**Two-axis linear gantry robot for machine builders**

**Who and why**
- Machine builders need to pick, sort and place light goods in one upright plane.
- They want a finished unit to bolt into their own frame and wire to their own cabinet. They supply the guards and the cable chain.

**Performance**
- Working area: 800 mm level by 500 mm upright.
- Payload: 50 N at most; 2 kg in fast cycles.
- Speed: 1 m/s on both axes, with 2 m/s² at full payload.
- Repeatability: 0.3 mm at the tool.

**Room and mass**
- At most 1,300 mm wide and 170 mm deep, including bare plugs.
- Swept height over the full upright travel: at most 1,300 mm.
- At most 8.5 kg, so that one fitter can lift it into place.

**What it fits**
- Frame: a flat upright face. M5 screws go in from the front.
- Tool: four M5 threads on 45 x 20 mm in a flat lower face.
- Cabinet: 48 V two-phase stepper drives, 4.2 A a phase. Each motor has a 5-pin L-coded M12 plug for power and an 8-pin A-coded one for its encoder.
- Motors have the NEMA 23 face, so that customers can replace them from stock.

**Use**
- Indoors, 5 to 40 °C, above open goods: no oil or grease on the slides, and no relubrication.
- A stop or a loss of mains must not drop the load. The cabinet can brake both axes first and can switch the motor leads.
- Slack in the level drive and wear in the upright slide can be taken up on the installed robot with hand tools.

**Business**
- 300 a year.
- Middle of the market: cost matters, but less than dependable running.

The designer's answer:

**What the load asks for**

The level axis is Y and the upright one Z. The hard case is 5 kg at the bottom of Z while both axes accelerate at 2 m/s². I allow 3.0 kg for the carriage with the Z motor and 0.7 kg for the moving Z frame, so Y moves 8.7 kg. Acceleration takes 17.4 N; with friction I estimate 50 N. Z has to lift 5.7 x (9.81 + 2) = 67 N. With friction I estimate 94 N at the start and 86 N at 1 m/s.

The cabinet settles the motor type. I take a 60 mm NEMA 23 motor, 110 mm long, with 3.5 N m holding and 1.2 N m at about 800 rpm.

For Y, a screw of 20 mm lead would have to turn at 3,000 rpm for 1 m/s. A belt pulley with 15 teeth of 5 mm gives 75 mm a turn, so 800 rpm, and 1,200 / 11.94 = 100 N. That is twice the need without a gearbox.

For Z, a screw turned at its end would put its motor on top of the moving frame. Bracket and motor add about 160 mm to a sweep of 1,164 mm, which breaks the 1,300 mm limit. A rack lets the motor ride on the carriage. A pinion of 23 teeth, module 1, gives 72.3 mm a turn, 830 rpm and 1,200 / 11.5 = 104 N. That covers the 86 N needed at speed.

**Keeping the motors within 170 mm**

With its pulley axis pointing forward, the Y drive would measure 187 mm from motor end to far cheek. So the pulley axes stand upright and the Y motor hangs below the beam. A forward-pointing Z motor would end 50 + 32.5 + 110 = 192.5 mm in front of the ties' backs, so it lies along the beam. Each motor drives through a claw coupling. With the plugs and the spacers behind the ties, the depth comes to 138 + 15 = 153 mm.

**The beam**

Ball rails need grease. I use polymer liners on hard-anodised aluminium instead. The payload hangs 48 mm in front of the rails, and one round rail can't hold that moment. Two rails 120 mm apart take it as a couple of about 20 N.

Each rail is an extruded 6063 section: a 10 mm bead, a neck at 45 degrees and a flat foot. Five milled ties, 240 mm apart, hold the feet. A channel in the back of each tie lets the belt return inside the beam's depth. The slit end plates clamp the beads and alone set their spacing. The rails' feet bear on the plates, so belt tension goes into the rails as compression.

The length adds up from the travel: 842 mm between stops and a 150 mm carriage make 992 mm between the end plates. With plates, pulley forks and motor the robot is 1,152 mm wide. At the left stop the Z motor reaches 24 mm past the Y motor, so it sweeps 1,176 mm.

The belt is set to 150 N. At the motor's peak of 235 N, a pulley shaft carries at most 2 x 150 + 235 = 535 N. On bearings 33 mm apart that is 4,400 N mm, or 55 MPa at the key seat of a 10 mm stainless shaft.

**The carriage**

Two rails with four tight liners would fight each other, so one pair floats by 0.2 mm each way. I fix the lower pair. The tool then swings 522 mm below the fixed rail instead of 642 mm below the upper one.

The carriage plate is milled to a 3 mm floor between ribs to save mass. The belt's ends are clamped on two anchors that slide in the plate's back. A screw draws each anchor in and a set screw locks it, both reached from the side.

**The hanging frame**

A steel rack of 20 x 8 x 635 mm would weigh about 0.8 kg, more than the whole frame does now, and would want grease. Acetal is light and runs dry, but a one-piece rack would outgrow its aluminium carrier by 635 x 0.000087 x 20 = 1.1 mm at 40 °C. So I mould segments of 15 teeth, 3,900 a year, plus one short segment for each robot. Each is pinned at its middle and is 0.2 mm short. The worst tooth is the last of a segment, where a small notch in the segment's end thins the root to 2.2 mm. With 94 N on its tip, the root sees 94 x 2.25 x 6 / (20 x 2.2²) = 13 MPa; at the motor's peak of 243 N it is 34 MPa. Acetal yields at about 65 MPa, but fatigue has to be tested.

The carrier and two 12 mm aluminium tubes join the two end plates into a frame. A polymer pad, 0.1 mm behind the carrier, backs it against the pinion's push of 104 x tan 20° = 38 N. The tubes run in four slit liners in slit blocks, and a screw in each flank closes the play to 0.02 mm and later takes up wear. Neither tube floats, so the bores in blocks and end plates must lie within 0.02 mm.

At 300 a year I mill the remaining blocks and plates from 6061 and turn the liners. Only the constant sections and the rack earn dies and moulds.

**Assembly and service**

Each tie first gets its two spacers. Rails go loosely on the ties, then the carriage, then both pulley ends, built aside. The end plates are clamped before the rails are screwed down. Belt, Y motor and Z unit follow. The pinion, its shaft and both bearings slide in from the motor's side as one set, and the motor adapter keeps them in. The customer's cable chain uses the rails' free holes and eight M4 threads on the carriage.

**Check against the brief**

- Working area: met. There are 842 and 520 mm between stops. Staying 10 mm off each stop leaves 822 and exactly 500 mm.
- Payload, speed and acceleration: to be tested. The motors have the force by calculation, Z with 104 N for 86 N, but the rail liners exceed their continuous limit at full payload, as worked out below. Z needs 250 mm to reach 1 m/s, so it touches that speed only on a full stroke.
- Repeatability of 0.3 mm: not shown, and my main doubt. The sum has only the liners' play, counted each way and when new. Play in the Z liners gives 0.02 / 100 x 582 = 0.12 mm each way at the lowest tool position. About 0.1 mm in the lower rail liners would add 0.1 / 150 x 522 = 0.35 mm. So the fixed liners are pressed into their housings and bored to suit each measured lower rail, with 0.04 mm of play at most: 0.04 / 150 x 522 + 0.12 = 0.26 mm each way. The press closes a liner a little, so it is bored in a ring with the housing's 13 mm bore. The result depends on the weight seating the carriage the same way each time. Only 0.01 mm of wear in the lower liners makes it 0.05 / 150 x 522 + 0.12 = 0.29 mm, so a first robot must show free running, repeatability and how soon the liners need replacing. Belt stretch and coupling twist have to be added first; if they take more than the 0.04 mm left, the carriage must be wider.
- Room: met, at 1,176 mm wide over the full travel, 153 mm deep on its spacers and 1,164 mm swept height.
- Mass: met without the brake and wipers asked for below, at about 7.7 kg with the spacers.
- Flat frame: met. The Y motor stands 11.5 mm behind the ties, so without spacers the frame would have to end at the drive's end plate. Two 15 mm aluminium spacers behind each tie keep the motor 3.5 mm off the frame and make the robot 138 + 15 = 153 mm deep. An M3 screw holds each spacer on its tie while the fitter lifts the robot into place. The M5 screws go in from the front, through tie and spacer; 35 mm long, they reach 35 - 12 - 15 = 8 mm into the frame.
- Tool, motor faces and plugs: met, with four M5 threads on 45 x 20 mm, NEMA 23's 47.14 mm square and 38.1 mm pilot, and 5-pin L-coded and 8-pin A-coded plugs. The motors suit 48 V and 4.2 A.
- Dry running, 5 to 40 °C: met for dry running. The slides run dry, and the ball bearings are ordered sealed and greased for life. Heat isn't settled: if the Z motor makes the blocks 10 °C warmer than the end plates, their bores shift by 76 x 0.000023 x 10 = 0.017 mm, nearly all the play. That warmth has to be worked out; one tube may have to float.
- Stop and loss of mains: missed in part. There is no brake. The cabinet must short the Z windings, and the full load then creeps: 0.65 N m x 0.65 ohm / 0.59² = 1.2 rad/s, about 14 mm/s. A pulled motor lead lets it fall. Before release, the pinion shaft needs a spring-applied brake that holds the full load's 0.65 N m with a margin and sets at every stop, loss of mains or drive fault. It needs its own lead and, together with the wipers, must fit into the 0.8 kg left. Its place has to be worked out: a Z tube passes 20 mm behind the pinion's axis, so a brake more than 40 mm across must stand outside the tube, on a longer shaft.
- Adjustment in place: met for the belt, with 4.5 mm of draw at each anchor, and the Z liners, with 1.5 mm slits in their blocks. Worn rail liners are replaced, the lower ones by a pair bored for that rail.
- Cost: not costed. Pieces, dies and moulds must be priced before release.

Two limits remain in the carriage. At full load and acceleration, one lower liner sees about 120 N, or 120 / (5.8 x 29) = 0.71 MPa, since the liner's mouth leaves only 5.8 mm of the bead's width under load. At 1 m/s that is twice the 0.34 MPa m/s allowed continuously. The mean over a cycle has to be worked out, also for the 2 kg of fast cycles; if it is too high, the lower liners must be longer. I also estimate that the carriage is close to locking if liner friction rises from 0.15 to 0.2. There are no wipers, so dirt on the rails matters. The housings need dry wipers, and the full load must then brake at its lowest point without locking the carriage; if it doesn't, the lower liners must go further apart. The wipers' place has to be worked out too: the housings end flush with the plate that meets the stops, and wipers inside them would shorten liners that are already over their limit. The model doesn't yet have the brake with its lead or the wipers.

design.py (build123d, millimetres) builds the pieces and their assembly, and ends with product, the parts list, where each made piece names the folder of its shop programs. Its other words: bodies: what moves as one, the first standing still; joins: how the copies of a body hold; joints: a tree, each at 0 in the pose drawn; flexible: thin and springy; stops: copies that meet at the end of a range; couples: gears, screws, belts and cables; cables: drawn only; order: each copy with the way it comes from, and how far; show: about six seconds of the product at work; stands: false if it is held, hung or bolted down; mounted: what a wall, door or bench holds; carries: the load of its use; yearly: how many are made in a year; spec: the ratings, loads, sizes and flows of such a product; drives: what moves each axis; tools: tool points with their payload; tolerances: datums, sizes and fits that matter, by piece. Part 1 of 3:

FILE: design.py
"""Two-axis line robot, 800 x 500 mm: a toothed belt axis (Y, along x) that carries a rack axis (Z)."""
from functools import cache
from math import acos, cos, degrees, pi, radians, sin, sqrt, tan
from typing import NamedTuple

from build123d import *


RIGHT, LEFT, BACK, FRONT, UP, DOWN = (1, 0, 0), (-1, 0, 0), (0, 1, 0), (0, -1, 0), (0, 0, 1), (0, 0, -1)
SIDES = (1, -1)
STANDING, HANGING = (Align.CENTER, Align.CENTER, Align.MIN), (Align.CENTER, Align.CENTER, Align.MAX)

# ---- Standard parts and fits
PITCH = {3: 0.5, 4: 0.7, 5: 0.8, 6: 1.0}  # ISO 261 coarse
CLEARANCE = {3: 3.4, 4: 4.5, 5: 5.5, 6: 6.6}  # ISO 273 medium
HEAD = {3: 5.5, 4: 7, 5: 8.5, 6: 10}  # ISO 4762
HEX_KEY = {3: 2.5, 4: 3, 5: 4, 6: 5}
HEAD_SEAT = {3: 6, 4: 7.5, 5: 9.5, 6: 11}
SUNK_HEAD = 2.24  # ISO 10642, times the thread
LEAD_IN, SHAFT_CHAMFER = 0.3, 0.5
POCKET_R, WINDOW_R = 4.5, 2.3  # milled inside corners
SLIP = 0.03  # play of pilots and spigots
BEARING_PLAY, BEARING_FLOAT = 0.01, 0.2  # outer rings slide in seats of H7, and each shaft has end play
DOWEL_PRESS = 0.02  # seats of dowels (P7) are so much under size
DOWEL_D, DOWEL_LENGTH, DOWEL_SLIP = 4, 10, 0.02  # ISO 2338, pressed into one piece and sliding in the other
SHAFT_D, HUB_BORE = 10.004, 10.03  # 10 k5, ground, on all three drive shafts, and what slides on them
KEY_W, KEY_LENGTH, KEY_SUNK, KEYWAY_TO = 3, 14, 1.8, 6.4  # DIN 6885 A
CLIP_GROOVE_D, CLIP_GROOVE_W, CLIP_T = 9.6, 1.1, 1  # DIN 471 for a 10 mm shaft
BEARINGS = {6900: (22, 6, 13.8, 10), 6800: (19, 5, 12.9, 10), 6000: (26, 8, 15.1, 10)}  # outside, width, inner ring, bore; all ordered sealed and greased for life


class Holes(NamedTuple):
    """Like holes in one face. kind: drilled, tapped, reamed, bored or countersunk; seat: a counterbore's diameter and depth."""
    kind: str
    face: tuple
    at: list
    d: float
    depth: float
    through: bool = False
    seat: tuple = ()

    @property
    def core(self):
        """Diameter and depth of the drilling before a tap or reamer."""
        if self.kind == "tapped":
            return self.d - PITCH[self.d], self.depth + 3 * PITCH[self.d]
        return round(self.d - 0.2, 1), self.depth + 1


def screw_holes(m, face, at, depth, sunk=0):
    return Holes("drilled", face, at, CLEARANCE[m], depth, True, (HEAD_SEAT[m], sunk) if sunk else ())


def dowel_holes(face, at, depth=DOWEL_LENGTH / 2 + 0.5, through=False, pressed=False):
    return Holes("reamed", face, at, DOWEL_D - DOWEL_PRESS if pressed else DOWEL_D + DOWEL_SLIP, depth, through)


# ---- Rails and ties; the ties' backs are y = 0
# The Y motor stands 11.5 behind them, so spacers hold the ties 15 off the user's flat frame
RAIL_SPACING, RAIL_LENGTH = 120, 1022
BEAD_D, BEAD_Y = 9.94, -21  # a precision extrusion: 9.9 to 10 once anodised
BEAD_CORE = 6.4
FOOT_REACH, FOOT_T, RAIL_BASE, RAIL_NECK = 27, 5.5, 9, 4.5  # from the bead's axis
RAIL_HOLE_PITCH, RAIL_HOLE_COUNT, RAIL_HOLE_IN = 120, 9, 17
RAIL_GROOVE_W, RAIL_GROOVE_DEPTH = 1.4, 0.4
RAIL_SHOULDER, RAIL_NOTCH, RAIL_NOTCH_R = 8, 9, 1.5  # the foot is notched at each end and bears on the end plate
RAIL_XS = [(k - RAIL_HOLE_COUNT // 2) * RAIL_HOLE_PITCH for k in range(RAIL_HOLE_COUNT)]
RAIL_HOLES = screw_holes(6, FRONT, [(x, RAIL_BASE - FOOT_T, -RAIL_HOLE_IN) for x in RAIL_XS], FOOT_T)

TIE_XS, TIE_W, TIE_LENGTH = RAIL_XS[::2], 20, 120
TIE_T = -BEAD_Y - RAIL_BASE
TIE_PLAY = 0.4  # beside each rail's foot: the end plates alone space the beads, and the ties are screwed on after them with a gauge on the beads
TIE_HIGH, TIE_SHOULDER = TIE_T + FOOT_T, RAIL_SPACING / 2 - FOOT_REACH - TIE_PLAY
TIE_CHANNEL_W, TIE_CHANNEL_DEPTH = 29, 13.5  # for the returning belt
TIE_POCKETS, TIE_POCKET_W, TIE_POCKET_DEPTH, TIE_POCKET_R = [(25.5, 38), (48, 58)], 16, 10, 3.5
MOUNT_SPACING = 40
TIE_RAIL_HOLES = Holes("tapped", BACK, [(0, 0, s * (RAIL_SPACING / 2 - RAIL_HOLE_IN)) for s in SIDES], 6, TIE_T, True)
TIE_MOUNT_HOLES = Holes("drilled", FRONT, [(0, -TIE_HIGH, s * MOUNT_SPACING / 2) for s in SIDES], 5.3, TIE_HIGH, True, (9, 5.5))  # M5 into the user's frame
TIE_SPACER_T, TIE_SPACER_H, TIE_SPACER_LOW, TIE_SPACER_SCREW = 15, 18, 5, 8.5  # the last two from the mounting hole
TIE_SPACER_HOLES = screw_holes(3, FRONT, [(0, -TIE_HIGH, s * (MOUNT_SPACING / 2 + TIE_SPACER_SCREW)) for s in SIDES], TIE_HIGH - TIE_POCKET_DEPTH)
TIE_SPACER_MOUNT_HOLE = screw_holes(5, FRONT, [(0, 0, 0)], TIE_SPACER_T)
TIE_SPACER_THREAD = Holes("tapped", FRONT, [(0, 0, TIE_SPACER_SCREW)], 3, 9)

# ---- Ends of the beam
END_T, END_HEIGHT, END_DEPTH = 15, 153, 38.5
END_X = RAIL_LENGTH / 2 - END_T
END_SLIT, END_CLAMP_Z, END_CLAMP_SUNK = 1.5, 69.5, 6.2
END_PLAY = 0.8  # round the rail's foot
BELT_WINDOW = (32, 20)  # 1.5 clear of a belt that runs against a flange
END_POCKET, END_POCKET_DEPTH = [(-36, 23), (-2.5, 23), (-2.5, 37.5), (-21, 37.5), (-21, 52), (-36, 52)], 12.5
PULLEY_X, PULLEY_Y = 552, -18.5
CHEEK_T, CHEEK_W, CHEEK_GAP, CHEEK_NOSE = 11, 32, 21, 18
CHEEK_ROOT = PULLEY_X - RAIL_LENGTH / 2
CHEEK_SHOULDER, CHEEK_BORE, CHEEK_SCREW_SPACING, CHEEK_SCREW_SUNK = 3, 18, 19, 5.5
CHEEK_Z = (CHEEK_GAP + CHEEK_T) / 2
END_BEAD_HOLES = Holes("reamed", LEFT, [(0, BEAD_Y, s * RAIL_SPACING / 2) for s in SIDES], 10.03, END_T, True)
END_CHEEK_HOLES = screw_holes(5, LEFT, [(0, PULLEY_Y + t * CHEEK_SCREW_SPACING / 2, s * CHEEK_Z) for s in SIDES for t in SIDES], END_T, CHEEK_SCREW_SUNK)
END_DOWEL_HOLES = dowel_holes(LEFT, [(0, PULLEY_Y, s * CHEEK_Z) for s in SIDES], END_T, True)
END_CLAMP_HOLES = screw_holes(6, FRONT, [(END_T / 2, -END_DEPTH, s * END_CLAMP_Z) for s in SIDES], END_DEPTH + BEAD_Y - END_SLIT / 2, END_CLAMP_SUNK)
END_CLAMP_THREADS = Holes("tapped", FRONT, END_CLAMP_HOLES.at, 6, END_DEPTH, True)
CHEEK_SEAT = Holes("bored", UP, [(0, 0, CHEEK_T)], BEARINGS[6900][0] + BEARING_PLAY, CHEEK_T - CHEEK_SHOULDER + BEARING_FLOAT / 2)
CHEEK_THREADS = Holes("tapped", LEFT, [(-CHEEK_ROOT, s * CHEEK_SCREW_SPACING / 2, CHEEK_T / 2) for s in SIDES], 5, 12.5)
CHEEK_DOWEL_HOLE = dowel_holes(LEFT, [(-CHEEK_ROOT, 0, CHEEK_T / 2)], pressed=True)

# ---- Belt (HTD 5M) and pulleys
BELT_PITCH, BELT_W, BELT_BACK, BELT_CORD = 5, 15, 1.75, 0.57
BELT_TOOTH_R, BELT_TOOTH_H = 1.45, 2.05  # drawn without the fillets of 0.43 at their roots
PULLEY_TEETH, PULLEY_W, PULLEY_GROOVE_R, PULLEY_GROOVE_DEPTH = 15, 16, 1.6, 2.2
PULLEY_FLARE, PULLEY_TIP_R = 10, 0.45  # flanks and tips of the HTD 5M groove
PULLEY_PITCH_R = PULLEY_TEETH * BELT_PITCH / (2 * pi)
PULLEY_R = PULLEY_PITCH_R - BELT_CORD
PULLEY_HOLE = Holes("reamed", UP, [(0, 0, PULLEY_W / 2)], HUB_BORE, PULLEY_W, True)
Y_BEARING_Z = CHEEK_GAP / 2 + CHEEK_SHOULDER
Y_CLIP_Z = Y_BEARING_Z + BEARINGS[6900][1]
Y_SHAFT_END, Y_STUB_END = 22, 31.5
FLANGE_D, FLANGE_HUB_D, FLANGE_NOSE_D, FLANGE_FLARE, FLANGE_T, FLANGE_HUB = 28, 19, 13, 0.5, 1.4, 2.2
FLANGE_LENGTH = Y_BEARING_Z - PULLEY_W / 2

# ---- Stepper motors, NEMA 23 XL, and their couplings
MOTOR_W, MOTOR_R, MOTOR_LENGTH, MOTOR_EAR = 60, 3, 110, 7
MOTOR_PILOT_D, MOTOR_PILOT_H, MOTOR_HOLES = 38.1, 1.6, 47.14  # NEMA 23
MOTOR_SHAFT_D, MOTOR_SHAFT_LENGTH = 8, 20.6
MOTOR_GROOVE, MOTOR_GROOVE_R, MOTOR_LIP_R, MOTOR_GROOVE_END = 12, 5, 2, 77
STATOR_D, ROTOR_D, STACK_FROM, STACK_TO, WINDING_HEAD = 52, 36, 17, 70, 6
MOTOR_WALL, MOTOR_PARTITION, ENCODER_DISC_AT, ENCODER_BOARD_AT = 3, (79, 86), 88, 91
MOTOR_BEARING = (22, 7)
PLUG_SPACING, PLUG_AT, PLUG_D, PLUG_HEIGHT = 23, 100, 12, 14  # M12 x 1
POWER_PINS, ENCODER_PINS = (5, 1.5), (8, 0.8)  # number and diameter: L-coded to IEC 61076-2-111, A-coded to IEC 61076-2-101
MOTOR_CORNERS = [(s * MOTOR_HOLES / 2, t * MOTOR_HOLES / 2) for s in SIDES for t in SIDES]
PILOT_DEPTH, MOTOR_THREAD = 2, 11


class Coupling(NamedTuple):
    """A claw coupling with clamp hubs: outside, hub length, gap for the spider, clamp screw, its offset and its seat."""
    d: float
    hub: float
    gap: float
    screw: int
    offset: float
    seat: float


Y_COUPLING, Z_COUPLING = Coupling(25, 8, 10, 3, 8.5, 2.5), Coupling(32, 10.5, 11, 4, 10.5, 3.5)
JAW_ANGLE, JAW_ROOT_R, SPIDER_BORE = 50, 6.5, 9

NECK_W, NECK_R, NECK_LENGTH, NECK_SHOWING = 36, 3.5, 24, 14
NECK_BORE, NECK_FLOOR, NECK_SPIGOT, NECK_SCREWS, NECK_SCREW_SUNK = 26, 1.5, 1.8, (27, 23), 6.2
Y_PLATE_T, CROSS_SCREW_SPACING, CROSS_SCREW_DOWN, CROSS_SCREW_SUNK = 20, 16, 5, 4.4
Y_PLATE_POCKET, Y_PLATE_POCKET_AT = (7, 36, 17), 24.5
NECK_POCKET = (NECK_W + 2 * SLIP, CHEEK_W + 2 * SLIP, NECK_R)
NECK_Z = -CHEEK_GAP / 2 - CHEEK_T
Y_MOTOR_Z = NECK_Z - NECK_SHOWING - Y_PLATE_T
NECK_CORNERS = [(s * NECK_SCREWS[0] / 2, t * NECK_SCREWS[1] / 2) for s in SIDES for t in SIDES]
CHEEK_NECK_THREADS = Holes("tapped", UP, [(x, y, CHEEK_T) for x, y in NECK_CORNERS], 4, CHEEK_T, True)
NECK_HOLES = screw_holes(4, UP, [(x, y, 0) for x, y in NECK_CORNERS], NECK_LENGTH)
NECK_THREADS = Holes("tapped", FRONT, [(s * CROSS_SCREW_SPACING / 2, -CHEEK_W / 2, -NECK_SHOWING - CROSS_SCREW_DOWN) for s in SIDES], 4, 8, True)
NECK_KEY_HOLE = Holes("drilled", BACK, [(Y_COUPLING.offset, CHEEK_W / 2, -Y_STUB_END + Y_COUPLING.hub / 2 - NECK_Z)], 3.2, 8, True)  # over the clamp screw
Y_PLATE_PILOT = Holes("bored", DOWN, [(0, 0, 0)], MOTOR_PILOT_D + SLIP, PILOT_DEPTH)
Y_PLATE_THREADS = Holes("tapped", DOWN, [(x, y, 0) for x, y in MOTOR_CORNERS], 4, MOTOR_THREAD)
Y_PLATE_NECK_HOLES = screw_holes(4, DOWN, [(x, y, 0) for x, y in NECK_CORNERS], Y_PLATE_T + NECK_SHOWING - NECK_LENGTH, NECK_SCREW_SUNK)
Y_PLATE_CROSS_HOLES = screw_holes(4, FRONT, [(s * CROSS_SCREW_SPACING / 2, -MOTOR_W / 2, Y_PLATE_T - CROSS_SCREW_DOWN) for s in SIDES], (MOTOR_W - CHEEK_W) / 2, CROSS_SCREW_SUNK)

# ---- Carriage
CARRIAGE_X, CARRIAGE_W, CARRIAGE_H, CARRIAGE_T = 371, 150, 153, 20
HOUSING_LENGTH, HOUSING_TOP, HOUSING_BOTTOM, HOUSING_IN, HOUSING_MOUTH = 29, 9, 8, 9.5, 6.4  # from the bead's axis
HOUSING_OUT = (CARRIAGE_H - RAIL_SPACING) / 2
HOUSING_X, HOUSING_SCREW_SPACING, HOUSING_SCREW_OUT = (CARRIAGE_W - HOUSING_LENGTH) / 2, 16, 10
HOUSING_CORE, HOUSING_BORE_D = 12, 13  # as extruded and as reamed
# The fixed liners run on the lower rail, next to the hanging load, so that braking doesn't lock the carriage; the upper ones float
LINER_OD, LINER_ID, LINER_MOUTH, LINER_FLOAT = HOUSING_BORE_D - SLIP, 10.05, 5.8, 0.4
FIXED_LINER_OD, FIXED_LINER_ID = HOUSING_BORE_D + 0.02, BEAD_D + 0.04  # pressed in; the bore, as pressed, is made to suit each measured lower rail
MOUTH_ANGLE = 45  # the liner's mouth lies over the rail's neck
PIN_OUT, PIN_HOLE_D = 3.6, 4.1  # two dowels square each housing; the middle one passes its wall and keys the liner
HOUSING_DOWEL_D = DOWEL_D + SLIP  # the housing's holes are anodised with it, and have room for the coat
CARRIAGE_Y = BEAD_Y - HOUSING_TOP
CARRIAGE_FRONT = CARRIAGE_Y - CARRIAGE_T
CARRIAGE_FLOOR, CARRIAGE_RIM, CARRIAGE_PAD_Z, CARRIAGE_RIB = 3, 2.5, 55.5, 3  # pockets in the back
CARRIAGE_RIB_X = 28  # a rib runs up each side of the Z body's screws
# Each end of the belt is clamped on an anchor that slides in the plate's back. One screw draws the belt to 150 N, a set screw locks the anchor
# against it, and a straight driver reaches both from the side. With the anchors slid out, the plate comes off by its corner screws.
CLAMP_X, CLAMP_LENGTH, CLAMP_W, CLAMP_T, CLAMP_SCREW_Z = 54, 25, 36, 5.5, 13
CLAMP_GROOVE_R, CLAMP_GROOVE_DEPTH, CLAMP_GROOVE_CHAMFER = 1.5, 2.25, 0.4
BELT_GROOVE_W, BELT_GROOVE_DEPTH = 16, 1.6
ANCHOR_T, WING_W, WING_T, LUG, LUG_R = 7, 41, 4.8, (8, 23, 9.5), 1
WAY_DEPTH, WAY_SIDE_PLAY, WAY_PLAY, WAY_WALL, WAY_BAR, TENSION_Y = 7.5, 0.3, 0.1, 4.7, 9, -12
WAY_W, WAY_GROOVE = CLAMP_W + 2 * WAY_SIDE_PLAY, (WING_T + 2 * WAY_PLAY, WING_W + 2 * WAY_SIDE_PLAY)
LOCK_Z, LOCK_LENGTH = 7.5, 16
LUG_X, BAR_X = (LUG[0] - CLAMP_LENGTH) / 2, CARRIAGE_RIB_X + WAY_BAR
CLAMP_GROOVE_XS = [k * BELT_PITCH for k in range(-2, 3)]
SPARE_HOLE_IN, CORNER_SCREW_SUNK = 10, 6.2
Z_MOUNT, Z_DOWEL_Z = (41, 32), 23
CORNERS = [(s, t) for t in SIDES for s in SIDES]
CORNER_X, CORNER_Z = HOUSING_X + HOUSING_SCREW_SPACING / 2, RAIL_SPACING / 2 + HOUSING_SCREW_OUT
HOUSING_BORE = Holes("reamed", RIGHT, [(HOUSING_LENGTH / 2, 0, 0)], HOUSING_BORE_D, HOUSING_LENGTH, True)
HOUSING_THREAD = {hand: Holes("tapped", FRONT, [(hand * HOUSING_SCREW_SPACING / 2, -HOUSING_TOP, HOUSING_SCREW_OUT)], 6, HOUSING_TOP + HOUSING_BOTTOM, True) for hand in SIDES}
HOUSING_CLOCK_HOLE = {hand: dowel_holes(FRONT, [(-hand * HOUSING_SCREW_SPACING / 2, -HOUSING_TOP, HOUSING_SCREW_OUT)])._replace(d=HOUSING_DOWEL_D) for hand in SIDES}
HOUSING_DOWEL_HOLE = dowel_holes(FRONT, [(0, -HOUSING_TOP, 0)], PIN_OUT)._replace(d=HOUSING_DOWEL_D)
TOWARD_PIN = Vector(FRONT).rotate(Axis.Z, -MOUTH_ANGLE)
LINER_PIN_HOLE = Holes("drilled", tuple(TOWARD_PIN), [tuple(TOWARD_PIN * FIXED_LINER_OD / 2)], PIN_HOLE_D, (FIXED_LINER_OD - FIXED_LINER_ID) / 2 + 0.6, True)
CORNER_HOLES = screw_holes(6, FRONT, [(s * CORNER_X, -CARRIAGE_T, t * CORNER_Z) for s, t in CORNERS], CARRIAGE_T, CORNER_SCREW_SUNK)
SPARE_THREADS = Holes("tapped", FRONT, [(s * (CORNER_X - a), -CARRIAGE_T, t * (CORNER_Z - b)) for s, t in CORNERS for a, b in ((SPARE_HOLE_IN, 0), (0, SPARE_HOLE_IN))], 4, 8)  # for switch flags and a cable chain
CARRIAGE_DOWEL_HOLES = dowel_holes(BACK, [(s * x, 0, t * z) for x, z in ((HOUSING_X, RAIL_SPACING / 2), (CORNER_X - HOUSING_SCREW_SPACING, CORNER_Z)) for s, t in CORNERS], DOWEL_LENGTH - PIN_OUT + 0.2, pressed=True)
CARRIAGE_TENSION_THREADS = [Holes("tapped", (s, 0, 0), [(s * BAR_X, TENSION_Y, 0)], 5, WAY_BAR, True) for s in SIDES]
CARRIAGE_Z_HOLES = screw_holes(5, BACK, [(s * Z_MOUNT[0] / 2, CARRIAGE_FLOOR - CARRIAGE_T, t * Z_MOUNT[1] / 2) for s, t in CORNERS], CARRIAGE_FLOOR)
CARRIAGE_Z_DOWEL_HOLES = dowel_holes(BACK, [(0, CARRIAGE_FLOOR - CARRIAGE_T, t * Z_DOWEL_Z) for t in SIDES], CARRIAGE_FLOOR, True)
CLAMP_HOLES = screw_holes(4, BACK, [(0, CLAMP_T, t * CLAMP_SCREW_Z) for t in SIDES], CLAMP_T)
ANCHOR_THREADS = Holes("tapped", BACK, [(0, 0, t * CLAMP_SCREW_Z) for t in SIDES], 4, ANCHOR_T, True)
ANCHOR_TENSION_HOLE = screw_holes(5, LEFT, [(-CLAMP_LENGTH / 2, TENSION_Y, 0)], LUG[0])
ANCHOR_LOCK_THREAD = Holes("tapped", LEFT, [(-CLAMP_LENGTH / 2, TENSION_Y, LOCK_Z)], 4, LUG[0], True)

# ---- Z housing; its depths count from the carriage plate's front
Z_WIDTH, Z_DEPTH, Z_SLOPE, Z_CORNER_R = 100, 34, 20, 7
BODY_W, BODY_LENGTH, BODY_LEDGE, BODY_SEAT, BODY_SCALLOP_R = 68, 60, 23.5, 22.5, 7
BODY_POCKET = (29, 37, 9.5)
CHANNEL_W, CHANNEL_FLOOR = 31, 14
BLOCK_T, BLOCK_FLAT, BLOCK_BACK_R, BLOCK_SCREW_SUNK = 20, 50, 5, 4.4
BLOCK_POCKET, BLOCK_DOWEL, BLOCK_SLOT_R = (44, 15, 12), (26, 11), 3.3
Z_SHAFT_SPACING, Z_SHAFT_Y, Z_SHAFT_D = 76, -17, 11.95  # 12 h8 once anodised
Z_SHAFT_BORE = 8
Z_BORE_POSITION = 0.02  # of the shafts' bores in guide blocks and end plates
# The Z liners are slit, and so are the blocks round them. Each liner has room to spread over the shaft's coat; the screw in the block's
# flank then closes it to the running play, and later takes up wear
Z_PLAY, BLOCK_BORE_D, BLOCK_SLIT, Z_LINER_SLIT, LINER_SCREW_Y = 0.02, 16.03, 1.5, 2, -5
Z_LINER_ID, Z_LINER_OD = Z_SHAFT_D + Z_PLAY, BLOCK_BORE_D - 2 * SLIP
Z_FLANGE, Z_FLANGE_SEAT = (19, 1.5), (19.5, 1.6)  # each liner's flange is shut in between block and body
PAD_LENGTH, PAD_T, PAD_R, PAD_PLAY = 50, 6, POCKET_R, 0.1  # backs the carrier under the pinion, on 600 mm2
MODULE, PINION_TEETH, PRESSURE_ANGLE, PINION_W, PINION_BACKLASH = 1, 23, 20, 20, 0.05
PINION_Y, PINION_R = -43, MODULE * PINION_TEETH / 2
COVER_W, COVER_HIGH, HUMP_W, HUMP_R, COVER_FOOT, COVER_FOOT_R, COVER_ROOT_R, COVER_END_R = 50, 62, 44, 10, 43, 3, 3, 1.5
COVER_PLAY, PINION_ROOM, COVER_SCREW_Z, COVER_SCREW_SUNK = 0.1, (22, 34, 56.5), 9.5, 3.5
Z_BEARING_X, Z_STUB, SPACER_D, RING_RELIEF = 14, 18, 12.5, (15, 2)  # the relief clears the far bearing's inner ring
Z_BEARING_END, SPACER_LENGTH = Z_BEARING_X + BEARINGS[6800][1], Z_BEARING_X - PINION_W / 2
COVER_TUNNELS = [(CHANNEL_W, 32.5), (PINION_ROOM[0], Z_DEPTH)]  # width and roof over the carrier and over the rack
ADAPTER_NECK, ADAPTER_PLATE, KEY_HOLE_D = 38, 12, 3.6
ADAPTER_SCREWS, ADAPTER_SCREW_SUNK, ADAPTER_BORE, ADAPTER_FLOOR = (25, 30), 8, 33, 3  # the cover's motor face takes M4 on 25 x 30
ADAPTER_SPIGOT = COVER_W / 2 - Z_BEARING_X - BEARINGS[6000][1] - BEARING_FLOAT  # keeps the stub's bearing in, by its outer ring
ADAPTER_STUB_HOLE = 20
ADAPTER_LENGTH, ADAPTER_DEEP = ADAPTER_NECK + ADAPTER_PLATE, 2 * (COVER_HIGH + PINION_Y)
Z_COUPLING_AT = 8  # from the cover's side
ADAPTER_CORNERS = [(s * ADAPTER_SCREWS[0] / 2, t * ADAPTER_SCREWS[1] / 2) for s, t in CORNERS]

# ---- Z frame
Z_FRAME_LENGTH, Z_END_T, Z_END_BACK, Z_END_FLAT, Z_END_BACK_R, Z_END_SLIT = 644, 12, 4, 46, 1, 4.5
Z_BELOW = 532  # the tool face, under the belt's middle
Z_MIDDLE = Z_FRAME_LENGTH / 2 - Z_BELOW
Z_CLAMP_Y, Z_CLAMP_SUNK, Z_CLAMP_THREAD = -8, 3.5, 20.5
TOOL_HOLES, TOOL_Y = (45, 20), -19  # the gripper's face, M5
RACK_W, SEGMENT_TEETH, SEGMENT_COUNT, SHORT_TEETH, RACK_BACKLASH = 20, 15, 13, 7, 0.1
RACK_PITCH, RACK_Y = pi * MODULE, PINION_Y + PINION_R
RACK_BACK, RACK_FOOT_W, RACK_FOOT_T, RACK_WALL, RACK_DRAFT = 5.5, 24, 2, 2, 1  # behind the pitch line
RACK_NOTCH, RACK_ROOT_R, RACK_CORNER_R = (10, 0.6), 0.3, 0.5
RACK_LENGTH = (SEGMENT_COUNT * SEGMENT_TEETH + SHORT_TEETH) * RACK_PITCH
# Each segment is pinned to the carrier at its middle and is short by a gap that lasts to 60 C, so neither load nor growth adds up along the row
RACK_GAP, RACK_PIN_LENGTH, RACK_PIN_SUNK, RACK_BOSS_D = 0.2, 8, 3, 8
SEGMENT_STARTS = [k * SEGMENT_TEETH * RACK_PITCH - RACK_LENGTH / 2 for k in range(SEGMENT_COUNT + 1)]
CARRIER_W, CARRIER_FRONT, CARRIER_BACK = 29, -29.5, -18
CARRIER_WEB, CARRIER_LAND, CARRIER_PLAY, PORT_X, PORT_Y = 2.5, 7.5, 0.15, 10.5, -21.5
CARRIER_FLOOR = RACK_Y + RACK_BACK + CARRIER_PLAY
KEEPER_SIZE, KEEPER_R = (37, 12, 4), 2.5
KEEPER_RECESS = (KEEPER_SIZE[0] + 0.4, KEEPER_SIZE[1] + 0.4, KEEPER_R)
KEEPER_SUNK = KEEPER_SIZE[2] + 0.2
CARRIER_LENGTH = Z_FRAME_LENGTH - 2 * KEEPER_SUNK  # the end plates are clamped where it puts them
Z_WINDOW = (CARRIER_W + 0.4, -12.5, -32.8)  # width, back and front

PAD_W = CHANNEL_W - 4 * PAD_PLAY
PAD_POCKET = (CHANNEL_W, PAD_LENGTH + 4 * PAD_PLAY, PAD_R)
PAD_FLOOR = -CARRIER_BACK - PAD_PLAY - PAD_T
BODY_MOUNT_THREADS = Holes("tapped", BACK, [(s * Z_MOUNT[0] / 2, 0, t * Z_MOUNT[1] / 2) for s, t in CORNERS], 5, 10.3)
BODY_MOUNT_DOWEL_HOLES = dowel_holes(BACK, [(0, 0, t * Z_DOWEL_Z) for t in SIDES], DOWEL_LENGTH - CARRIAGE_FLOOR + 0.5, pressed=True)
BODY_COVER_HOLES = screw_holes(3, BACK, [(s * Z_MOUNT[0] / 2, 0, t * COVER_SCREW_Z) for s, t in CORNERS], BODY_SEAT, COVER_SCREW_SUNK)
BODY_END_THREADS = [Holes("tapped", (0, 0, t), [(s * Z_MOUNT[0] / 2, Z_SHAFT_Y, t * BODY_LENGTH / 2) for s in SIDES], 4, 10.6) for t in SIDES]
BODY_END_DOWEL_HOLES = [dowel_holes((0, 0, t), [(s * BLOCK_DOWEL[0], -BLOCK_DOWEL[1], t * BODY_LENGTH / 2) for s in SIDES], pressed=True) for t in SIDES]
BLOCK_SEATS = Holes("bored", DOWN, [(s * Z_SHAFT_SPACING / 2, Z_SHAFT_Y, 0) for s in SIDES], *Z_FLANGE_SEAT)
BLOCK_BORES = Holes("reamed", DOWN, [(x, y, BLOCK_SEATS.depth) for x, y, _ in BLOCK_SEATS.at], BLOCK_BORE_D, BLOCK_T - BLOCK_SEATS.depth, True)
BLOCK_HOLES = screw_holes(4, UP, [(s * Z_MOUNT[0] / 2, Z_SHAFT_Y, BLOCK_T) for s in SIDES], BLOCK_T, BLOCK_SCREW_SUNK)
BLOCK_DOWEL_HOLES = dowel_holes(DOWN, [(s * BLOCK_DOWEL[0], -BLOCK_DOWEL[1], 0) for s in SIDES])
BLOCK_CLAMP_HOLES = [screw_holes(3, (s, 0, 0), [(s * Z_WIDTH / 2, LINER_SCREW_Y, BLOCK_T / 2)], (Z_WIDTH - Z_SHAFT_SPACING - BLOCK_SLIT) / 2, Z_CLAMP_SUNK) for s in SIDES]
BLOCK_CLAMP_THREADS = [Holes("tapped", h.face, h.at, 3, Z_CLAMP_THREAD) for h in BLOCK_CLAMP_HOLES]
PINION_HOLE = Holes("reamed", UP, [(0, 0, PINION_W / 2)], HUB_BORE, PINION_W, True)
SPACER_HOLE = Holes("reamed", UP, [(0, 0, SPACER_LENGTH)], HUB_BORE, SPACER_LENGTH, True)
# The seat on the motor's side is wider than the pinion, so shaft, pinion and both bearings go in and come out as one
COVER_SEAT = Holes("bored", LEFT, [(-COVER_W / 2, PINION_Y, 0)], BEARINGS[6000][0] + BEARING_PLAY, (COVER_W - PINION_W) / 2)
COVER_FAR_SEAT = Holes("bored", LEFT, [(PINION_ROOM[0] / 2, PINION_Y, 0)], BEARINGS[6800][0] + BEARING_PLAY, Z_BEARING_END - PINION_ROOM[0] / 2)
COVER_THREADS = Holes("tapped", BACK, [(x, -BODY_SEAT, z) for x, _, z in BODY_COVER_HOLES.at], 3, 7)
COVER_ADAPTER_THREADS = Holes("tapped", LEFT, [(-COVER_W / 2, PINION_Y + y, z) for y, z in ADAPTER_CORNERS], 4, 10.8)
ADAPTER_PILOT = Holes("bored", LEFT, [(-ADAPTER_LENGTH, 0, 0)], MOTOR_PILOT_D + SLIP, PILOT_DEPTH)
ADAPTER_THREADS = Holes("tapped", LEFT, [(-ADAPTER_LENGTH, y, z) for y, z in MOTOR_CORNERS], 4, ADAPTER_PLATE, True)
ADAPTER_HOLES = screw_holes(4, LEFT, [(-ADAPTER_LENGTH, y, z) for y, z in ADAPTER_CORNERS], ADAPTER_LENGTH, ADAPTER_SCREW_SUNK)
ADAPTER_KEY_HOLES = Holes("drilled", FRONT, [(-Z_COUPLING_AT - Z_COUPLING.hub / 2 - k * (Z_COUPLING.hub + Z_COUPLING.gap), -ADAPTER_DEEP / 2, s * Z_COUPLING.offset) for k, s in enumerate(SIDES)], KEY_HOLE_D, 9, True)
Z_END_BORES = Holes("reamed", UP, [(s * Z_SHAFT_SPACING / 2, Z_SHAFT_Y, Z_END_T) for s in SIDES], 12, Z_END_T, True)
Z_END_TOOL_THREADS = Holes("tapped", UP, [(s * TOOL_HOLES[0] / 2, TOOL_Y + t * TOOL_HOLES[1] / 2, Z_END_T) for s, t in CORNERS], 5, Z_END_T, True)
Z_END_CLAMP_HOLES = [screw_holes(3, (s, 0, 0), [(s * Z_WIDTH / 2, Z_CLAMP_Y, Z_END_T / 2)], (Z_WIDTH - Z_SHAFT_SPACING - Z_END_SLIT) / 2, Z_CLAMP_SUNK) for s in SIDES]
Z_END_CLAMP_THREADS = [Holes("tapped", h.face, h.at, 3, Z_CLAMP_THREAD) for h in Z_END_CLAMP_HOLES]
CARRIER_THREADS = [Holes("tapped", (0, 0, t), [(s * PORT_X, PORT_Y, t * CARRIER_LENGTH / 2) for s in SIDES], 4, 14) for t in SIDES]
CARRIER_PIN_HOLES = dowel_holes(BACK, [(0, CARRIER_FLOOR + CARRIER_WEB, (a + b) / 2) for a, b in zip(SEGMENT_STARTS, [*SEGMENT_STARTS[1:], RACK_LENGTH / 2])], CARRIER_WEB + 0.6, pressed=True)
KEEPER_HOLES = Holes("countersunk", UP, [(s * PORT_X, 0, KEEPER_SIZE[2]) for s in SIDES], CLEARANCE[4], KEEPER_SIZE[2], True, (9.1, 0))

BEAM_Z = Z_BELOW
Y_RANGE = [s * (END_X - CARRIAGE_W / 2) - CARRIAGE_X for s in (-1, 1)]
Z_RANGE = [s * (Z_FRAME_LENGTH / 2 - Z_END_T - BODY_LENGTH / 2 - BLOCK_T) - Z_MIDDLE for s in (-1, 1)]


def facing(holes, sunk=0):
    """A place at the mouth of each hole, or so far inside it, with z pointing out of the face."""
    return [Plane(Vector(p) - Vector(holes.face) * sunk, z_dir=holes.face).location for p in holes.at]


def lead_in(d):
    Cone(d / 2, d / 2 + LEAD_IN, LEAD_IN, align=HANGING, mode=Mode.SUBTRACT)


def sink(*groups):
    """Cuts these holes into the piece that is being built. Fits get a lead-in at each mouth."""
    for holes in groups:
        with Locations(*facing(holes)):
            if holes.kind == "countersunk":
                CounterSinkHole(holes.d / 2, holes.seat[0] / 2, holes.depth, 90)
            elif holes.seat:
                CounterBoreHole(holes.d / 2, holes.seat[0] / 2, holes.seat[1], holes.depth)
            else:
                Hole(holes.d / 2, holes.depth)
            if holes.kind in ("tapped", "reamed") and not holes.through:
                Hole(holes.core[0] / 2, holes.core[1])
            if holes.kind in ("reamed", "bored"):
                lead_in(holes.d)
        if holes.kind == "reamed" and holes.through:
            with Locations(*[place * Rot(180, 0, 0) for place in facing(holes, holes.depth)]):
                lead_in(holes.d)


def rounded(corners, radius):
    """A face through these corners, rounded by one radius or by a radius for each."""
    radii = radius if isinstance(radius, list) else [radius] * len(corners)
    with BuildSketch() as sketch:
        with BuildLine():
            Polyline(*corners, close=True)
        make_face()
        for corner, r in zip(corners, radii):
            if r:
                fillet(sketch.vertices().sort_by_distance((*corner, 0))[0], r)
    return sketch.sketch


def mirrored(half):
    """The corners of an outline that is symmetric about its second axis."""
    return half + [(-u, v) for u, v in reversed(half)]


def turned(profile):
    """The half section (radius, z) of a round piece, ready to revolve about z."""
    return Plane.XZ * rounded(profile, 0)


# ================================================================ Beam
def rail_web(reach, play=0):
    """Corners (y, z) of the rail's neck and foot; the neck leaves the bead at 45 degrees."""
    side, top, base = (RAIL_NECK / 2 + play) * sqrt(2), RAIL_BASE - FOOT_T - play, RAIL_BASE + play
    return [(-side / 2, -side / 2), (top, -side - top), (top, -reach - play), (base, -reach - play), (base, side - base), (side / 2, side / 2)]


def rail_section():
    top = RAIL_BASE - FOOT_T
    with BuildSketch() as section:
        add(rounded(rail_web(FOOT_REACH), [0, 1.5, 0.5, 0.5, 0.5, 0]))
        Circle(BEAD_D / 2)
        Circle(BEAD_CORE / 2, mode=Mode.SUBTRACT)
        add(rounded([(top, -RAIL_HOLE_IN - RAIL_GROOVE_W / 2), (top + RAIL_GROOVE_DEPTH, -RAIL_HOLE_IN), (top, -RAIL_HOLE_IN + RAIL_GROOVE_W / 2)], 0), mode=Mode.SUBTRACT)
    return section.sketch


def make_rail():
    with BuildPart() as rail:
        extrude(Plane.YZ * rail_section(), RAIL_LENGTH / 2, both=True)
        with BuildSketch(Plane.XZ):
            with Locations(*[(s * RAIL_LENGTH / 2, -FOOT_REACH) for s in SIDES]):
                RectangleRounded(2 * END_T, 2 * RAIL_NOTCH, RAIL_NOTCH_R)
        extrude(amount=-RAIL_BASE, mode=Mode.SUBTRACT)
        sink(RAIL_HOLES)
    return rail.part


def make_cross_tie():
    half = [(TIE_CHANNEL_W / 2, -TIE_CHANNEL_DEPTH), (TIE_CHANNEL_W / 2, 0), (TIE_LENGTH / 2, 0), (TIE_LENGTH / 2, -TIE_T), (TIE_SHOULDER, -TIE_T), (TIE_SHOULDER, -TIE_HIGH)]
    with BuildPart() as tie:
        extrude(Plane.YZ * rounded([(y, z) for z, y in mirrored(half)], 0), TIE_W / 2, both=True)
        with BuildSketch(Plane.XZ):
            for low, high in TIE_POCKETS:
                with Locations(*[(0, s * (low + high) / 2) for s in SIDES]):
                    RectangleRounded(TIE_POCKET_W, high - low, TIE_POCKET_R)
        extrude(amount=TIE_POCKET_DEPTH, mode=Mode.SUBTRACT)
        sink(TIE_RAIL_HOLES, TIE_MOUNT_HOLES, TIE_SPACER_HOLES)
    return tie.part


def make_tie_spacer():
    """It stands behind one of the tie's mounting holes, which is its origin; a screw through the tie holds it."""
    with BuildPart() as spacer:
        with Locations((0, 0, -TIE_SPACER_LOW)):
            Box(TIE_W, TIE_SPACER_T, TIE_SPACER_H, align=(Align.CENTER, Align.MIN, Align.MIN))
        sink(TIE_SPACER_MOUNT_HOLE, TIE_SPACER_THREAD)
    return spacer.part


def rail_window(side):
    """Where the rail's neck and foot pass through the end plate, as (y, z)."""
    corners = rail_web(FOOT_REACH - RAIL_SHOULDER, END_PLAY)
    return rounded([(BEAD_Y + y, side * (RAIL_SPACING / 2 + z)) for y, z in corners], [0, 0, WINDOW_R, WINDOW_R, WINDOW_R, 0])


def end_pocket(side):
    return rounded([(y, side * z) for y, z in END_POCKET], POCKET_R)


def make_end_plate():
    with BuildPart() as plate:
        with BuildSketch(Plane.YZ):
            Rectangle(END_DEPTH, END_HEIGHT, align=(Align.MAX, Align.CENTER))
            with Locations((PULLEY_Y, 0)):
                RectangleRounded(*BELT_WINDOW, POCKET_R, mode=Mode.SUBTRACT)
        extrude(amount=END_T)
        for side in SIDES:
            extrude(Plane.YZ * rail_window(side), END_T, dir=RIGHT, mode=Mode.SUBTRACT)
            extrude(Plane.YZ * end_pocket(side), END_POCKET_DEPTH, dir=RIGHT, mode=Mode.SUBTRACT)
        with Locations(*[(END_T / 2, BEAD_Y, s * END_HEIGHT / 2) for s in SIDES]):
            Box(END_T, END_SLIT, END_HEIGHT - RAIL_SPACING, mode=Mode.SUBTRACT)
        sink(END_BEAD_HOLES, END_CHEEK_HOLES, END_DOWEL_HOLES, END_CLAMP_HOLES, END_CLAMP_THREADS)
    return plate.part


def make_fork_cheek():
    with BuildPart() as cheek:
        with BuildSketch():
            with Locations((-CHEEK_ROOT, 0)):
                Rectangle(CHEEK_ROOT + CHEEK_NOSE, CHEEK_W, align=(Align.MIN, Align.CENTER))
            Circle(CHEEK_BORE / 2, mode=Mode.SUBTRACT)
        extrude(amount=CHEEK_T)
        sink(CHEEK_SEAT, CHEEK_THREADS, CHEEK_DOWEL_HOLE)
    return cheek.part


def make_motor_cheek():
    with BuildPart() as cheek:
        add(make_fork_cheek())
        sink(CHEEK_NECK_THREADS)
    return cheek.part


def keyed_bore():
    with BuildSketch() as bore:
        Circle(HUB_BORE / 2)
        Rectangle(KEYWAY_TO, KEY_W, align=(Align.MIN, Align.CENTER))
    return bore.sketch


def pulley_teeth():
    """Round-bottomed grooves with flared flanks, between rounded tips; one groove lies on +x."""
    centre, flare = PULLEY_R - PULLEY_GROOVE_DEPTH + PULLEY_GROOVE_R, radians(PULLEY_FLARE)
    foot = [(centre - PULLEY_GROOVE_R * sin(flare), s * PULLEY_GROOVE_R * cos(flare)) for s in SIDES]
    mouth = [(x + PULLEY_GROOVE_DEPTH * cos(flare), y + s * PULLEY_GROOVE_DEPTH * sin(flare)) for s, (x, y) in zip(SIDES, foot)]
    with BuildSketch() as groove:
        with BuildLine():
            Polyline(foot[0], *mouth, foot[1])
            ThreePointArc(foot[1], (centre - PULLEY_GROOVE_R, 0), foot[0])
        make_face()
    with BuildSketch() as teeth:
        Circle(PULLEY_R)
        with PolarLocations(0, PULLEY_TEETH):
            add(groove.sketch, mode=Mode.SUBTRACT)
        fillet([v for v in teeth.vertices() if Vector(v).length > PULLEY_R - 0.01], PULLEY_TIP_R)
    return teeth.sketch


def make_pulley():
    with BuildPart() as pulley:
        with BuildSketch():
            add(pulley_teeth())
            add(keyed_bore(), mode=Mode.SUBTRACT)
        extrude(amount=PULLEY_W / 2, both=True)
        sink(PULLEY_HOLE)
    return pulley.part


FLANGE_PROFILE = [(HUB_BORE / 2 + LEAD_IN, 0), (PULLEY_R, 0), (FLANGE_D / 2, FLANGE_FLARE), (FLANGE_D / 2, FLANGE_T), (FLANGE_HUB_D / 2, FLANGE_T), (FLANGE_HUB_D / 2, FLANGE_HUB),
                  (FLANGE_NOSE_D / 2, FLANGE_HUB), (FLANGE_NOSE_D / 2, FLANGE_LENGTH), (HUB_BORE / 2, FLANGE_LENGTH), (HUB_BORE / 2, LEAD_IN)]


def make_pulley_flange():
    with BuildPart() as flange:
        revolve(turned(FLANGE_PROFILE), Axis.Z)
    return flange.part


def keyed_shaft(low, high, groove_under, groove_over):
    """A 10 mm shaft with a key seat at z = 0, a groove under one height and a groove over another."""
    with BuildPart() as shaft:
        with BuildSketch(Plane.XY.offset(low)):
            Circle(SHAFT_D / 2)
        extrude(amount=high - low)
        chamfer(shaft.edges().filter_by(GeomType.CIRCLE), SHAFT_CHAMFER)
        with BuildSketch(Plane.YZ.offset(SHAFT_D / 2 - KEY_SUNK)):
            SlotOverall(KEY_LENGTH, KEY_W, rotation=90)
        extrude(amount=KEY_SUNK, mode=Mode.SUBTRACT)
        with BuildSketch(Plane.XZ):
            with Locations((CLIP_GROOVE_D / 2, groove_under - CLIP_GROOVE_W), (CLIP_GROOVE_D / 2, groove_over)):
                Rectangle(1, CLIP_GROOVE_W, align=(Align.MIN, Align.MIN))
        revolve(axis=Axis.Z, mode=Mode.SUBTRACT)
    return shaft.part


def make_drive_shaft():
    return keyed_shaft(-Y_STUB_END, Y_SHAFT_END, -Y_CLIP_Z, Y_CLIP_Z)


def make_idler_shaft():
    return keyed_shaft(-Y_SHAFT_END, Y_SHAFT_END, -Y_CLIP_Z, Y_CLIP_Z)


def make_pinion_shaft():
    """Its grooves let the grinding wheel run out on both sides of the collar."""
    with BuildPart() as shaft:
        add(keyed_shaft(-COVER_W / 2 - Z_STUB, Z_BEARING_END, -Z_BEARING_X, -PINION_W / 2))
        with Locations((0, 0, -Z_BEARING_X)):
            Cylinder(SPACER_D / 2, SPACER_LENGTH, align=STANDING)
    return shaft.part


def spigot(plane, d, height):
    """A pilot with its lead-in, standing on the plane."""
    with Locations(plane):
        Cylinder(d / 2, height - LEAD_IN, align=STANDING)
    with Locations(plane.offset(height)):
        Cone(d / 2, d / 2 - LEAD_IN, LEAD_IN, align=HANGING)


def make_motor_neck():
    with BuildPart() as neck:
        with BuildSketch():
            RectangleRounded(NECK_W, CHEEK_W, NECK_R)
        extrude(amount=-NECK_LENGTH)
        chamfer(neck.edges().group_by(Axis.Z)[0], LEAD_IN)
        spigot(Plane.XY, CHEEK_SEAT.d - SLIP, NECK_SPIGOT)
        Hole(CHEEK_BORE / 2)
        with Locations(Plane((0, 0, -NECK_LENGTH), z_dir=DOWN)):
            Hole(NECK_BORE / 2, NECK_LENGTH - NECK_FLOOR)
            lead_in(NECK_BORE)
        sink(NECK_HOLES, NECK_THREADS, NECK_KEY_HOLE)
    return neck.part


def make_motor_plate():
    with BuildPart() as plate:
        with BuildSketch():
            RectangleRounded(MOTOR_W, MOTOR_W, MOTOR_R)
            Circle(NECK_BORE / 2, mode=Mode.SUBTRACT)
        extrude(amount=Y_PLATE_T)
        with BuildSketch(Plane.XY.offset(Y_PLATE_T)):
            RectangleRounded(*NECK_POCKET)
        extrude(amount=NECK_SHOWING - NECK_LENGTH, mode=Mode.SUBTRACT)
        with BuildSketch():
            with GridLocations(2 * Y_PLATE_POCKET_AT, 0, 2, 1):
                SlotOverall(Y_PLATE_POCKET[1], Y_PLATE_POCKET[0], rotation=90)
        extrude(amount=Y_PLATE_POCKET[2], mode=Mode.SUBTRACT)
        sink(Y_PLATE_PILOT, Y_PLATE_THREADS, Y_PLATE_NECK_HOLES, Y_PLATE_CROSS_HOLES)
    return plate.part


# ================================================================ Carriage
def carriage_pockets():
    """The pockets in the plate's back, as (x, z): one between the ribs, one round each housing's pad, and one under each anchor."""
    edge, top, pad = CARRIAGE_W / 2, CARRIAGE_H / 2 - CARRIAGE_RIM, CARRIAGE_W / 2 - HOUSING_LENGTH + 1
    rim, rib, wall = edge - CARRIAGE_RIM, CARRIAGE_RIB_X + CARRIAGE_RIB, WAY_W / 2 + WAY_WALL
    bay = [(rib, wall), (rim, wall), (rim, CARRIAGE_PAD_Z), (pad, CARRIAGE_PAD_Z), (pad, top), (rib, top)]
    outlines = [[(CARRIAGE_RIB_X, -top), (CARRIAGE_RIB_X, top), (-CARRIAGE_RIB_X, top), (-CARRIAGE_RIB_X, -top)]]
    outlines += [[(s * x, t * z) for x, z in bay] for s, t in CORNERS]
    outlines += [[(s * x, z) for z, x in mirrored([(WAY_W / 2, BAR_X), (WAY_W / 2, edge + 2 * POCKET_R)])] for s in SIDES]
    return [rounded(corners, POCKET_R) for corners in outlines]


def make_carriage_plate():
    with BuildPart() as plate:
        with BuildSketch(Plane.YZ):
            Rectangle(CARRIAGE_T, CARRIAGE_H, align=(Align.MAX, Align.CENTER))
            Rectangle(WAY_DEPTH, WAY_W, align=(Align.MAX, Align.CENTER), mode=Mode.SUBTRACT)
            with Locations((WING_T / 2 - ANCHOR_T, 0)):
                Rectangle(*WAY_GROOVE, mode=Mode.SUBTRACT)
        extrude(amount=CARRIAGE_W / 2, both=True)
        for pocket in carriage_pockets():
            extrude(Plane.XZ * pocket, CARRIAGE_T - CARRIAGE_FLOOR, dir=FRONT, mode=Mode.SUBTRACT)
        sink(CORNER_HOLES, SPARE_THREADS, CARRIAGE_DOWEL_HOLES, CARRIAGE_Z_HOLES, CARRIAGE_Z_DOWEL_HOLES, *CARRIAGE_TENSION_THREADS)
    return plate.part


def housing_section():
    """The housing's extruded section (y, z); its mouth faces the rail's neck."""
    side, toe = HOUSING_MOUTH / sqrt(2), RAIL_BASE - FOOT_T - 1
    corners = [(-HOUSING_TOP, -HOUSING_IN), (toe, -HOUSING_IN), (toe, -side - toe), (-side / 2, -side / 2), (side / 2, side / 2), (side + toe, -toe), (HOUSING_BOTTOM, -toe), (HOUSING_BOTTOM, HOUSING_OUT), (-HOUSING_TOP, HOUSING_OUT)]
    with BuildSketch() as section:
        add(rounded(corners, [0.5, 0.5, 0, 0, 0, 0, 0.4, 1, 0.5]))
        Circle(HOUSING_CORE / 2, mode=Mode.SUBTRACT)
    return section.sketch


def bearing_housing(hand):
    """The corner screw's thread lies at the end toward hand, the second dowel at the other."""
    with BuildPart() as housing:
        extrude(Plane.YZ * housing_section(), HOUSING_LENGTH / 2, both=True)
        sink(HOUSING_BORE, HOUSING_THREAD[hand], HOUSING_CLOCK_HOLE[hand], HOUSING_DOWEL_HOLE)
    return housing.part


def make_right_housing():
    return bearing_housing(1)


def make_left_housing():
    return bearing_housing(-1)


def liner(outside, bore, float_by=0):
    """A polymer sleeve along z that bears over its whole length; its mouth faces +x. A floating one is bored oval across the beam."""
    with BuildPart() as sleeve:
        with BuildSketch():
            Circle(outside / 2)
            if float_by:
                SlotCenterToCenter(float_by, bore, rotation=-MOUTH_ANGLE, mode=Mode.SUBTRACT)
            else:
                Circle(bore / 2, mode=Mode.SUBTRACT)
        extrude(amount=HOUSING_LENGTH / 2, both=True)
        with Locations(*either_side([Location()], HOUSING_LENGTH / 2)):
            lead_in(bore)
        Box(outside, LINER_MOUTH, HOUSING_LENGTH, align=(Align.MIN, Align.CENTER, Align.CENTER), mode=Mode.SUBTRACT)
        sink(LINER_PIN_HOLE)
    return sleeve.part


def make_fixed_liner():
    return liner(FIXED_LINER_OD, FIXED_LINER_ID)


def make_floating_liner():
    return liner(LINER_OD, LINER_ID, LINER_FLOAT)

def make_belt_clamp():
    """The grooves' edges are chamfered to clear the roots of the belt's teeth."""
    mouth = CLAMP_GROOVE_R + CLAMP_GROOVE_CHAMFER
    with BuildPart() as clamp:
        with BuildSketch():
            Rectangle(CLAMP_LENGTH, CLAMP_T, align=(Align.CENTER, Align.MIN))
            with Locations(*[(x, 0) for x in CLAMP_GROOVE_XS]):
                SlotOverall(2 * CLAMP_GROOVE_DEPTH, 2 * CLAMP_GROOVE_R, rotation=90, mode=Mode.SUBTRACT)
                RegularPolygon(mouth, 4, mode=Mode.SUBTRACT)
        extrude(amount=CLAMP_W / 2, both=True)
        sink(CLAMP_HOLES)
    return clamp.part


def make_belt_anchor():
    """The belt's back lies in its groove; its wings run in the plate, and the tension screw draws the lug at its inner end."""
    shoulder = WING_T - ANCHOR_T
    half = [(BELT_GROOVE_W / 2, -BELT_GROOVE_DEPTH), (BELT_GROOVE_W / 2, 0), (CLAMP_W / 2, 0), (CLAMP_W / 2, shoulder), (WING_W / 2, shoulder), (WING_W / 2, -ANCHOR_T)]
    with BuildPart() as anchor:
        extrude(Plane.YZ * rounded([(y, z) for z, y in mirrored(half)], 0), CLAMP_LENGTH / 2, both=True)
        with BuildSketch(Plane.XZ.offset(ANCHOR_T)):
            with Locations((LUG_X, 0)):
                RectangleRounded(*LUG[:2], LUG_R)
        extrude(amount=LUG[2])
        sink(ANCHOR_THREADS, ANCHOR_TENSION_HOLE, ANCHOR_LOCK_THREAD)
    return anchor.part


# ================================================================ Z housing
def make_z_body():
    seat = COVER_W / 2 + SLIP
    half = [(BODY_W / 2, 0), (BODY_W / 2, -BODY_LEDGE), (seat, -BODY_LEDGE), (seat, -BODY_SEAT), (CHANNEL_W / 2, -BODY_SEAT), (CHANNEL_W / 2, -CHANNEL_FLOOR)]
    with BuildPart() as body:
        with BuildSketch():
            add(rounded(mirrored(half), 0))
            with Locations(*[(s * Z_SHAFT_SPACING / 2, Z_SHAFT_Y) for s in SIDES]):
                Circle(BODY_SCALLOP_R, mode=Mode.SUBTRACT)
        extrude(amount=BODY_LENGTH / 2, both=True)
        with BuildSketch(Plane.XZ.offset(PAD_FLOOR)):
            RectangleRounded(*PAD_POCKET)
        extrude(amount=PAD_T, mode=Mode.SUBTRACT)
        with BuildSketch(Plane.XZ):
            RectangleRounded(*BODY_POCKET[:2], POCKET_R)
        extrude(amount=BODY_POCKET[2], mode=Mode.SUBTRACT)
        sink(BODY_MOUNT_THREADS, BODY_MOUNT_DOWEL_HOLES, BODY_COVER_HOLES, *BODY_END_THREADS, *BODY_END_DOWEL_HOLES)
    return body.part


def make_slide_pad():
    with BuildPart() as pad:
        with BuildSketch():
            RectangleRounded(PAD_W, PAD_LENGTH, PAD_R)
        extrude(amount=PAD_T)
        chamfer(pad.edges().group_by(Axis.Z)[-1], LEAD_IN)
    return pad.part


def crowned_outline(back, flat, back_r):
    """The outline (x, y) of guide blocks and Z end plates: a flat front that slopes away to rounded flanks."""
    flank = Z_DEPTH - (Z_WIDTH - flat) / 2 * tan(radians(Z_SLOPE))
    radii = [back_r, Z_CORNER_R, 0]
    return rounded(mirrored([(Z_WIDTH / 2, -back), (Z_WIDTH / 2, -flank), (flat / 2, -Z_DEPTH)]), radii + radii[::-1])


def make_guide_block():
    with BuildPart() as block:
        extrude(crowned_outline(0, BLOCK_FLAT, BLOCK_BACK_R), BLOCK_T, dir=UP)
        with BuildSketch():
            with Locations((0, -CHANNEL_FLOOR)):
                RectangleRounded(CHANNEL_W, Z_DEPTH, BLOCK_SLOT_R, align=(Align.CENTER, Align.MAX))
        extrude(amount=BLOCK_T, mode=Mode.SUBTRACT)
        with BuildSketch(Plane.XZ):
            with Locations((0, BLOCK_T / 2)):
                RectangleRounded(*BLOCK_POCKET[:2], POCKET_R)
        extrude(amount=BLOCK_POCKET[2], mode=Mode.SUBTRACT)
        with Locations(*BLOCK_SEATS.at):
            Box(BLOCK_SLIT, -Z_SHAFT_Y, BLOCK_T, align=(Align.CENTER, Align.MIN, Align.MIN), mode=Mode.SUBTRACT)
        sink(BLOCK_SEATS, BLOCK_BORES, BLOCK_HOLES, BLOCK_DOWEL_HOLES, *BLOCK_CLAMP_HOLES, *BLOCK_CLAMP_THREADS)
    return block.part


def make_z_liner():
    """A flanged polymer bush; the flange lies on z = 0, and the slit, which also passes dirt, faces the back."""
    bore, body, rim = Z_LINER_ID / 2, Z_LINER_OD / 2, Z_FLANGE[0] / 2
    with BuildPart() as bush:
        revolve(turned([(bore + LEAD_IN, 0), (rim, 0), (rim, Z_FLANGE[1]), (body, Z_FLANGE[1]), (body, BLOCK_T - LEAD_IN), (body - LEAD_IN, BLOCK_T),
                        (bore + LEAD_IN, BLOCK_T), (bore, BLOCK_T - LEAD_IN), (bore, LEAD_IN)]), Axis.Z)
        Box(Z_LINER_SLIT, rim, BLOCK_T, align=(Align.CENTER, Align.MIN, Align.MIN), mode=Mode.SUBTRACT)
    return bush.part


def cover_outline():
    """The cover's outline (y, z): a rounded hump between two feet."""
    foot = BODY_LENGTH / 2 - COVER_PLAY / 2
    half = [(foot, -BODY_SEAT), (foot, -COVER_FOOT), (HUMP_W / 2, -COVER_FOOT), (HUMP_W / 2, -COVER_HIGH)]
    radii = [0, COVER_FOOT_R, COVER_ROOT_R, HUMP_R]
    return rounded([(y, z) for z, y in mirrored(half)], radii + radii[::-1])


def make_pinion_cover():
    with BuildPart() as cover:
        extrude(Plane.YZ * cover_outline(), COVER_W / 2, both=True)
        fillet(cover.faces().sort_by(Axis.X)[-1].edges().sort_by(Axis.Y)[:-1], COVER_END_R)
        for width, roof in COVER_TUNNELS:
            with BuildSketch(Plane.XZ):
                Rectangle(width, BODY_LENGTH)
            extrude(amount=roof, mode=Mode.SUBTRACT)
        with BuildSketch(Plane.XZ):
            RectangleRounded(*PINION_ROOM[:2], POCKET_R)
        extrude(amount=PINION_ROOM[2], mode=Mode.SUBTRACT)
        with Locations(*facing(COVER_FAR_SEAT, COVER_FAR_SEAT.depth)):
            Hole(RING_RELIEF[0] / 2, RING_RELIEF[1])
        sink(COVER_SEAT, COVER_FAR_SEAT, COVER_THREADS, COVER_ADAPTER_THREADS)
    return cover.part


def make_pinion():
    """Involute teeth; one of them points along +x, over the keyway."""
    base, root, tip = PINION_R * cos(radians(PRESSURE_ANGLE)), PINION_R - 1.25 * MODULE, PINION_R + MODULE
    involute = lambda r: tan(acos(base / r)) - acos(base / r)
    half_tooth = lambda r: (RACK_PITCH / 2 - PINION_BACKLASH) / (2 * PINION_R) + involute(PINION_R) - involute(max(r, base))
    point = lambda r, side: (r * cos(half_tooth(r)), side * r * sin(half_tooth(r)))
    flank = [base + (tip - base) * (k / 5) ** 1.5 for k in range(6)]
    with BuildSketch() as tooth:
        with BuildLine():
            for side in SIDES:
                Line(point(root - 0.5, side), point(base, side))
                Spline(*[point(r, side) for r in flank])
            ThreePointArc(point(tip, 1), (tip, 0), point(tip, -1))
            Line(point(root - 0.5, 1), point(root - 0.5, -1))
        make_face()
    with BuildPart() as pinion:
        with BuildSketch():
            Circle(root)
            with PolarLocations(0, PINION_TEETH):
                add(tooth.sketch)
            add(keyed_bore(), mode=Mode.SUBTRACT)
        extrude(amount=PINION_W / 2, both=True)
        sink(PINION_HOLE)
    return pinion.part
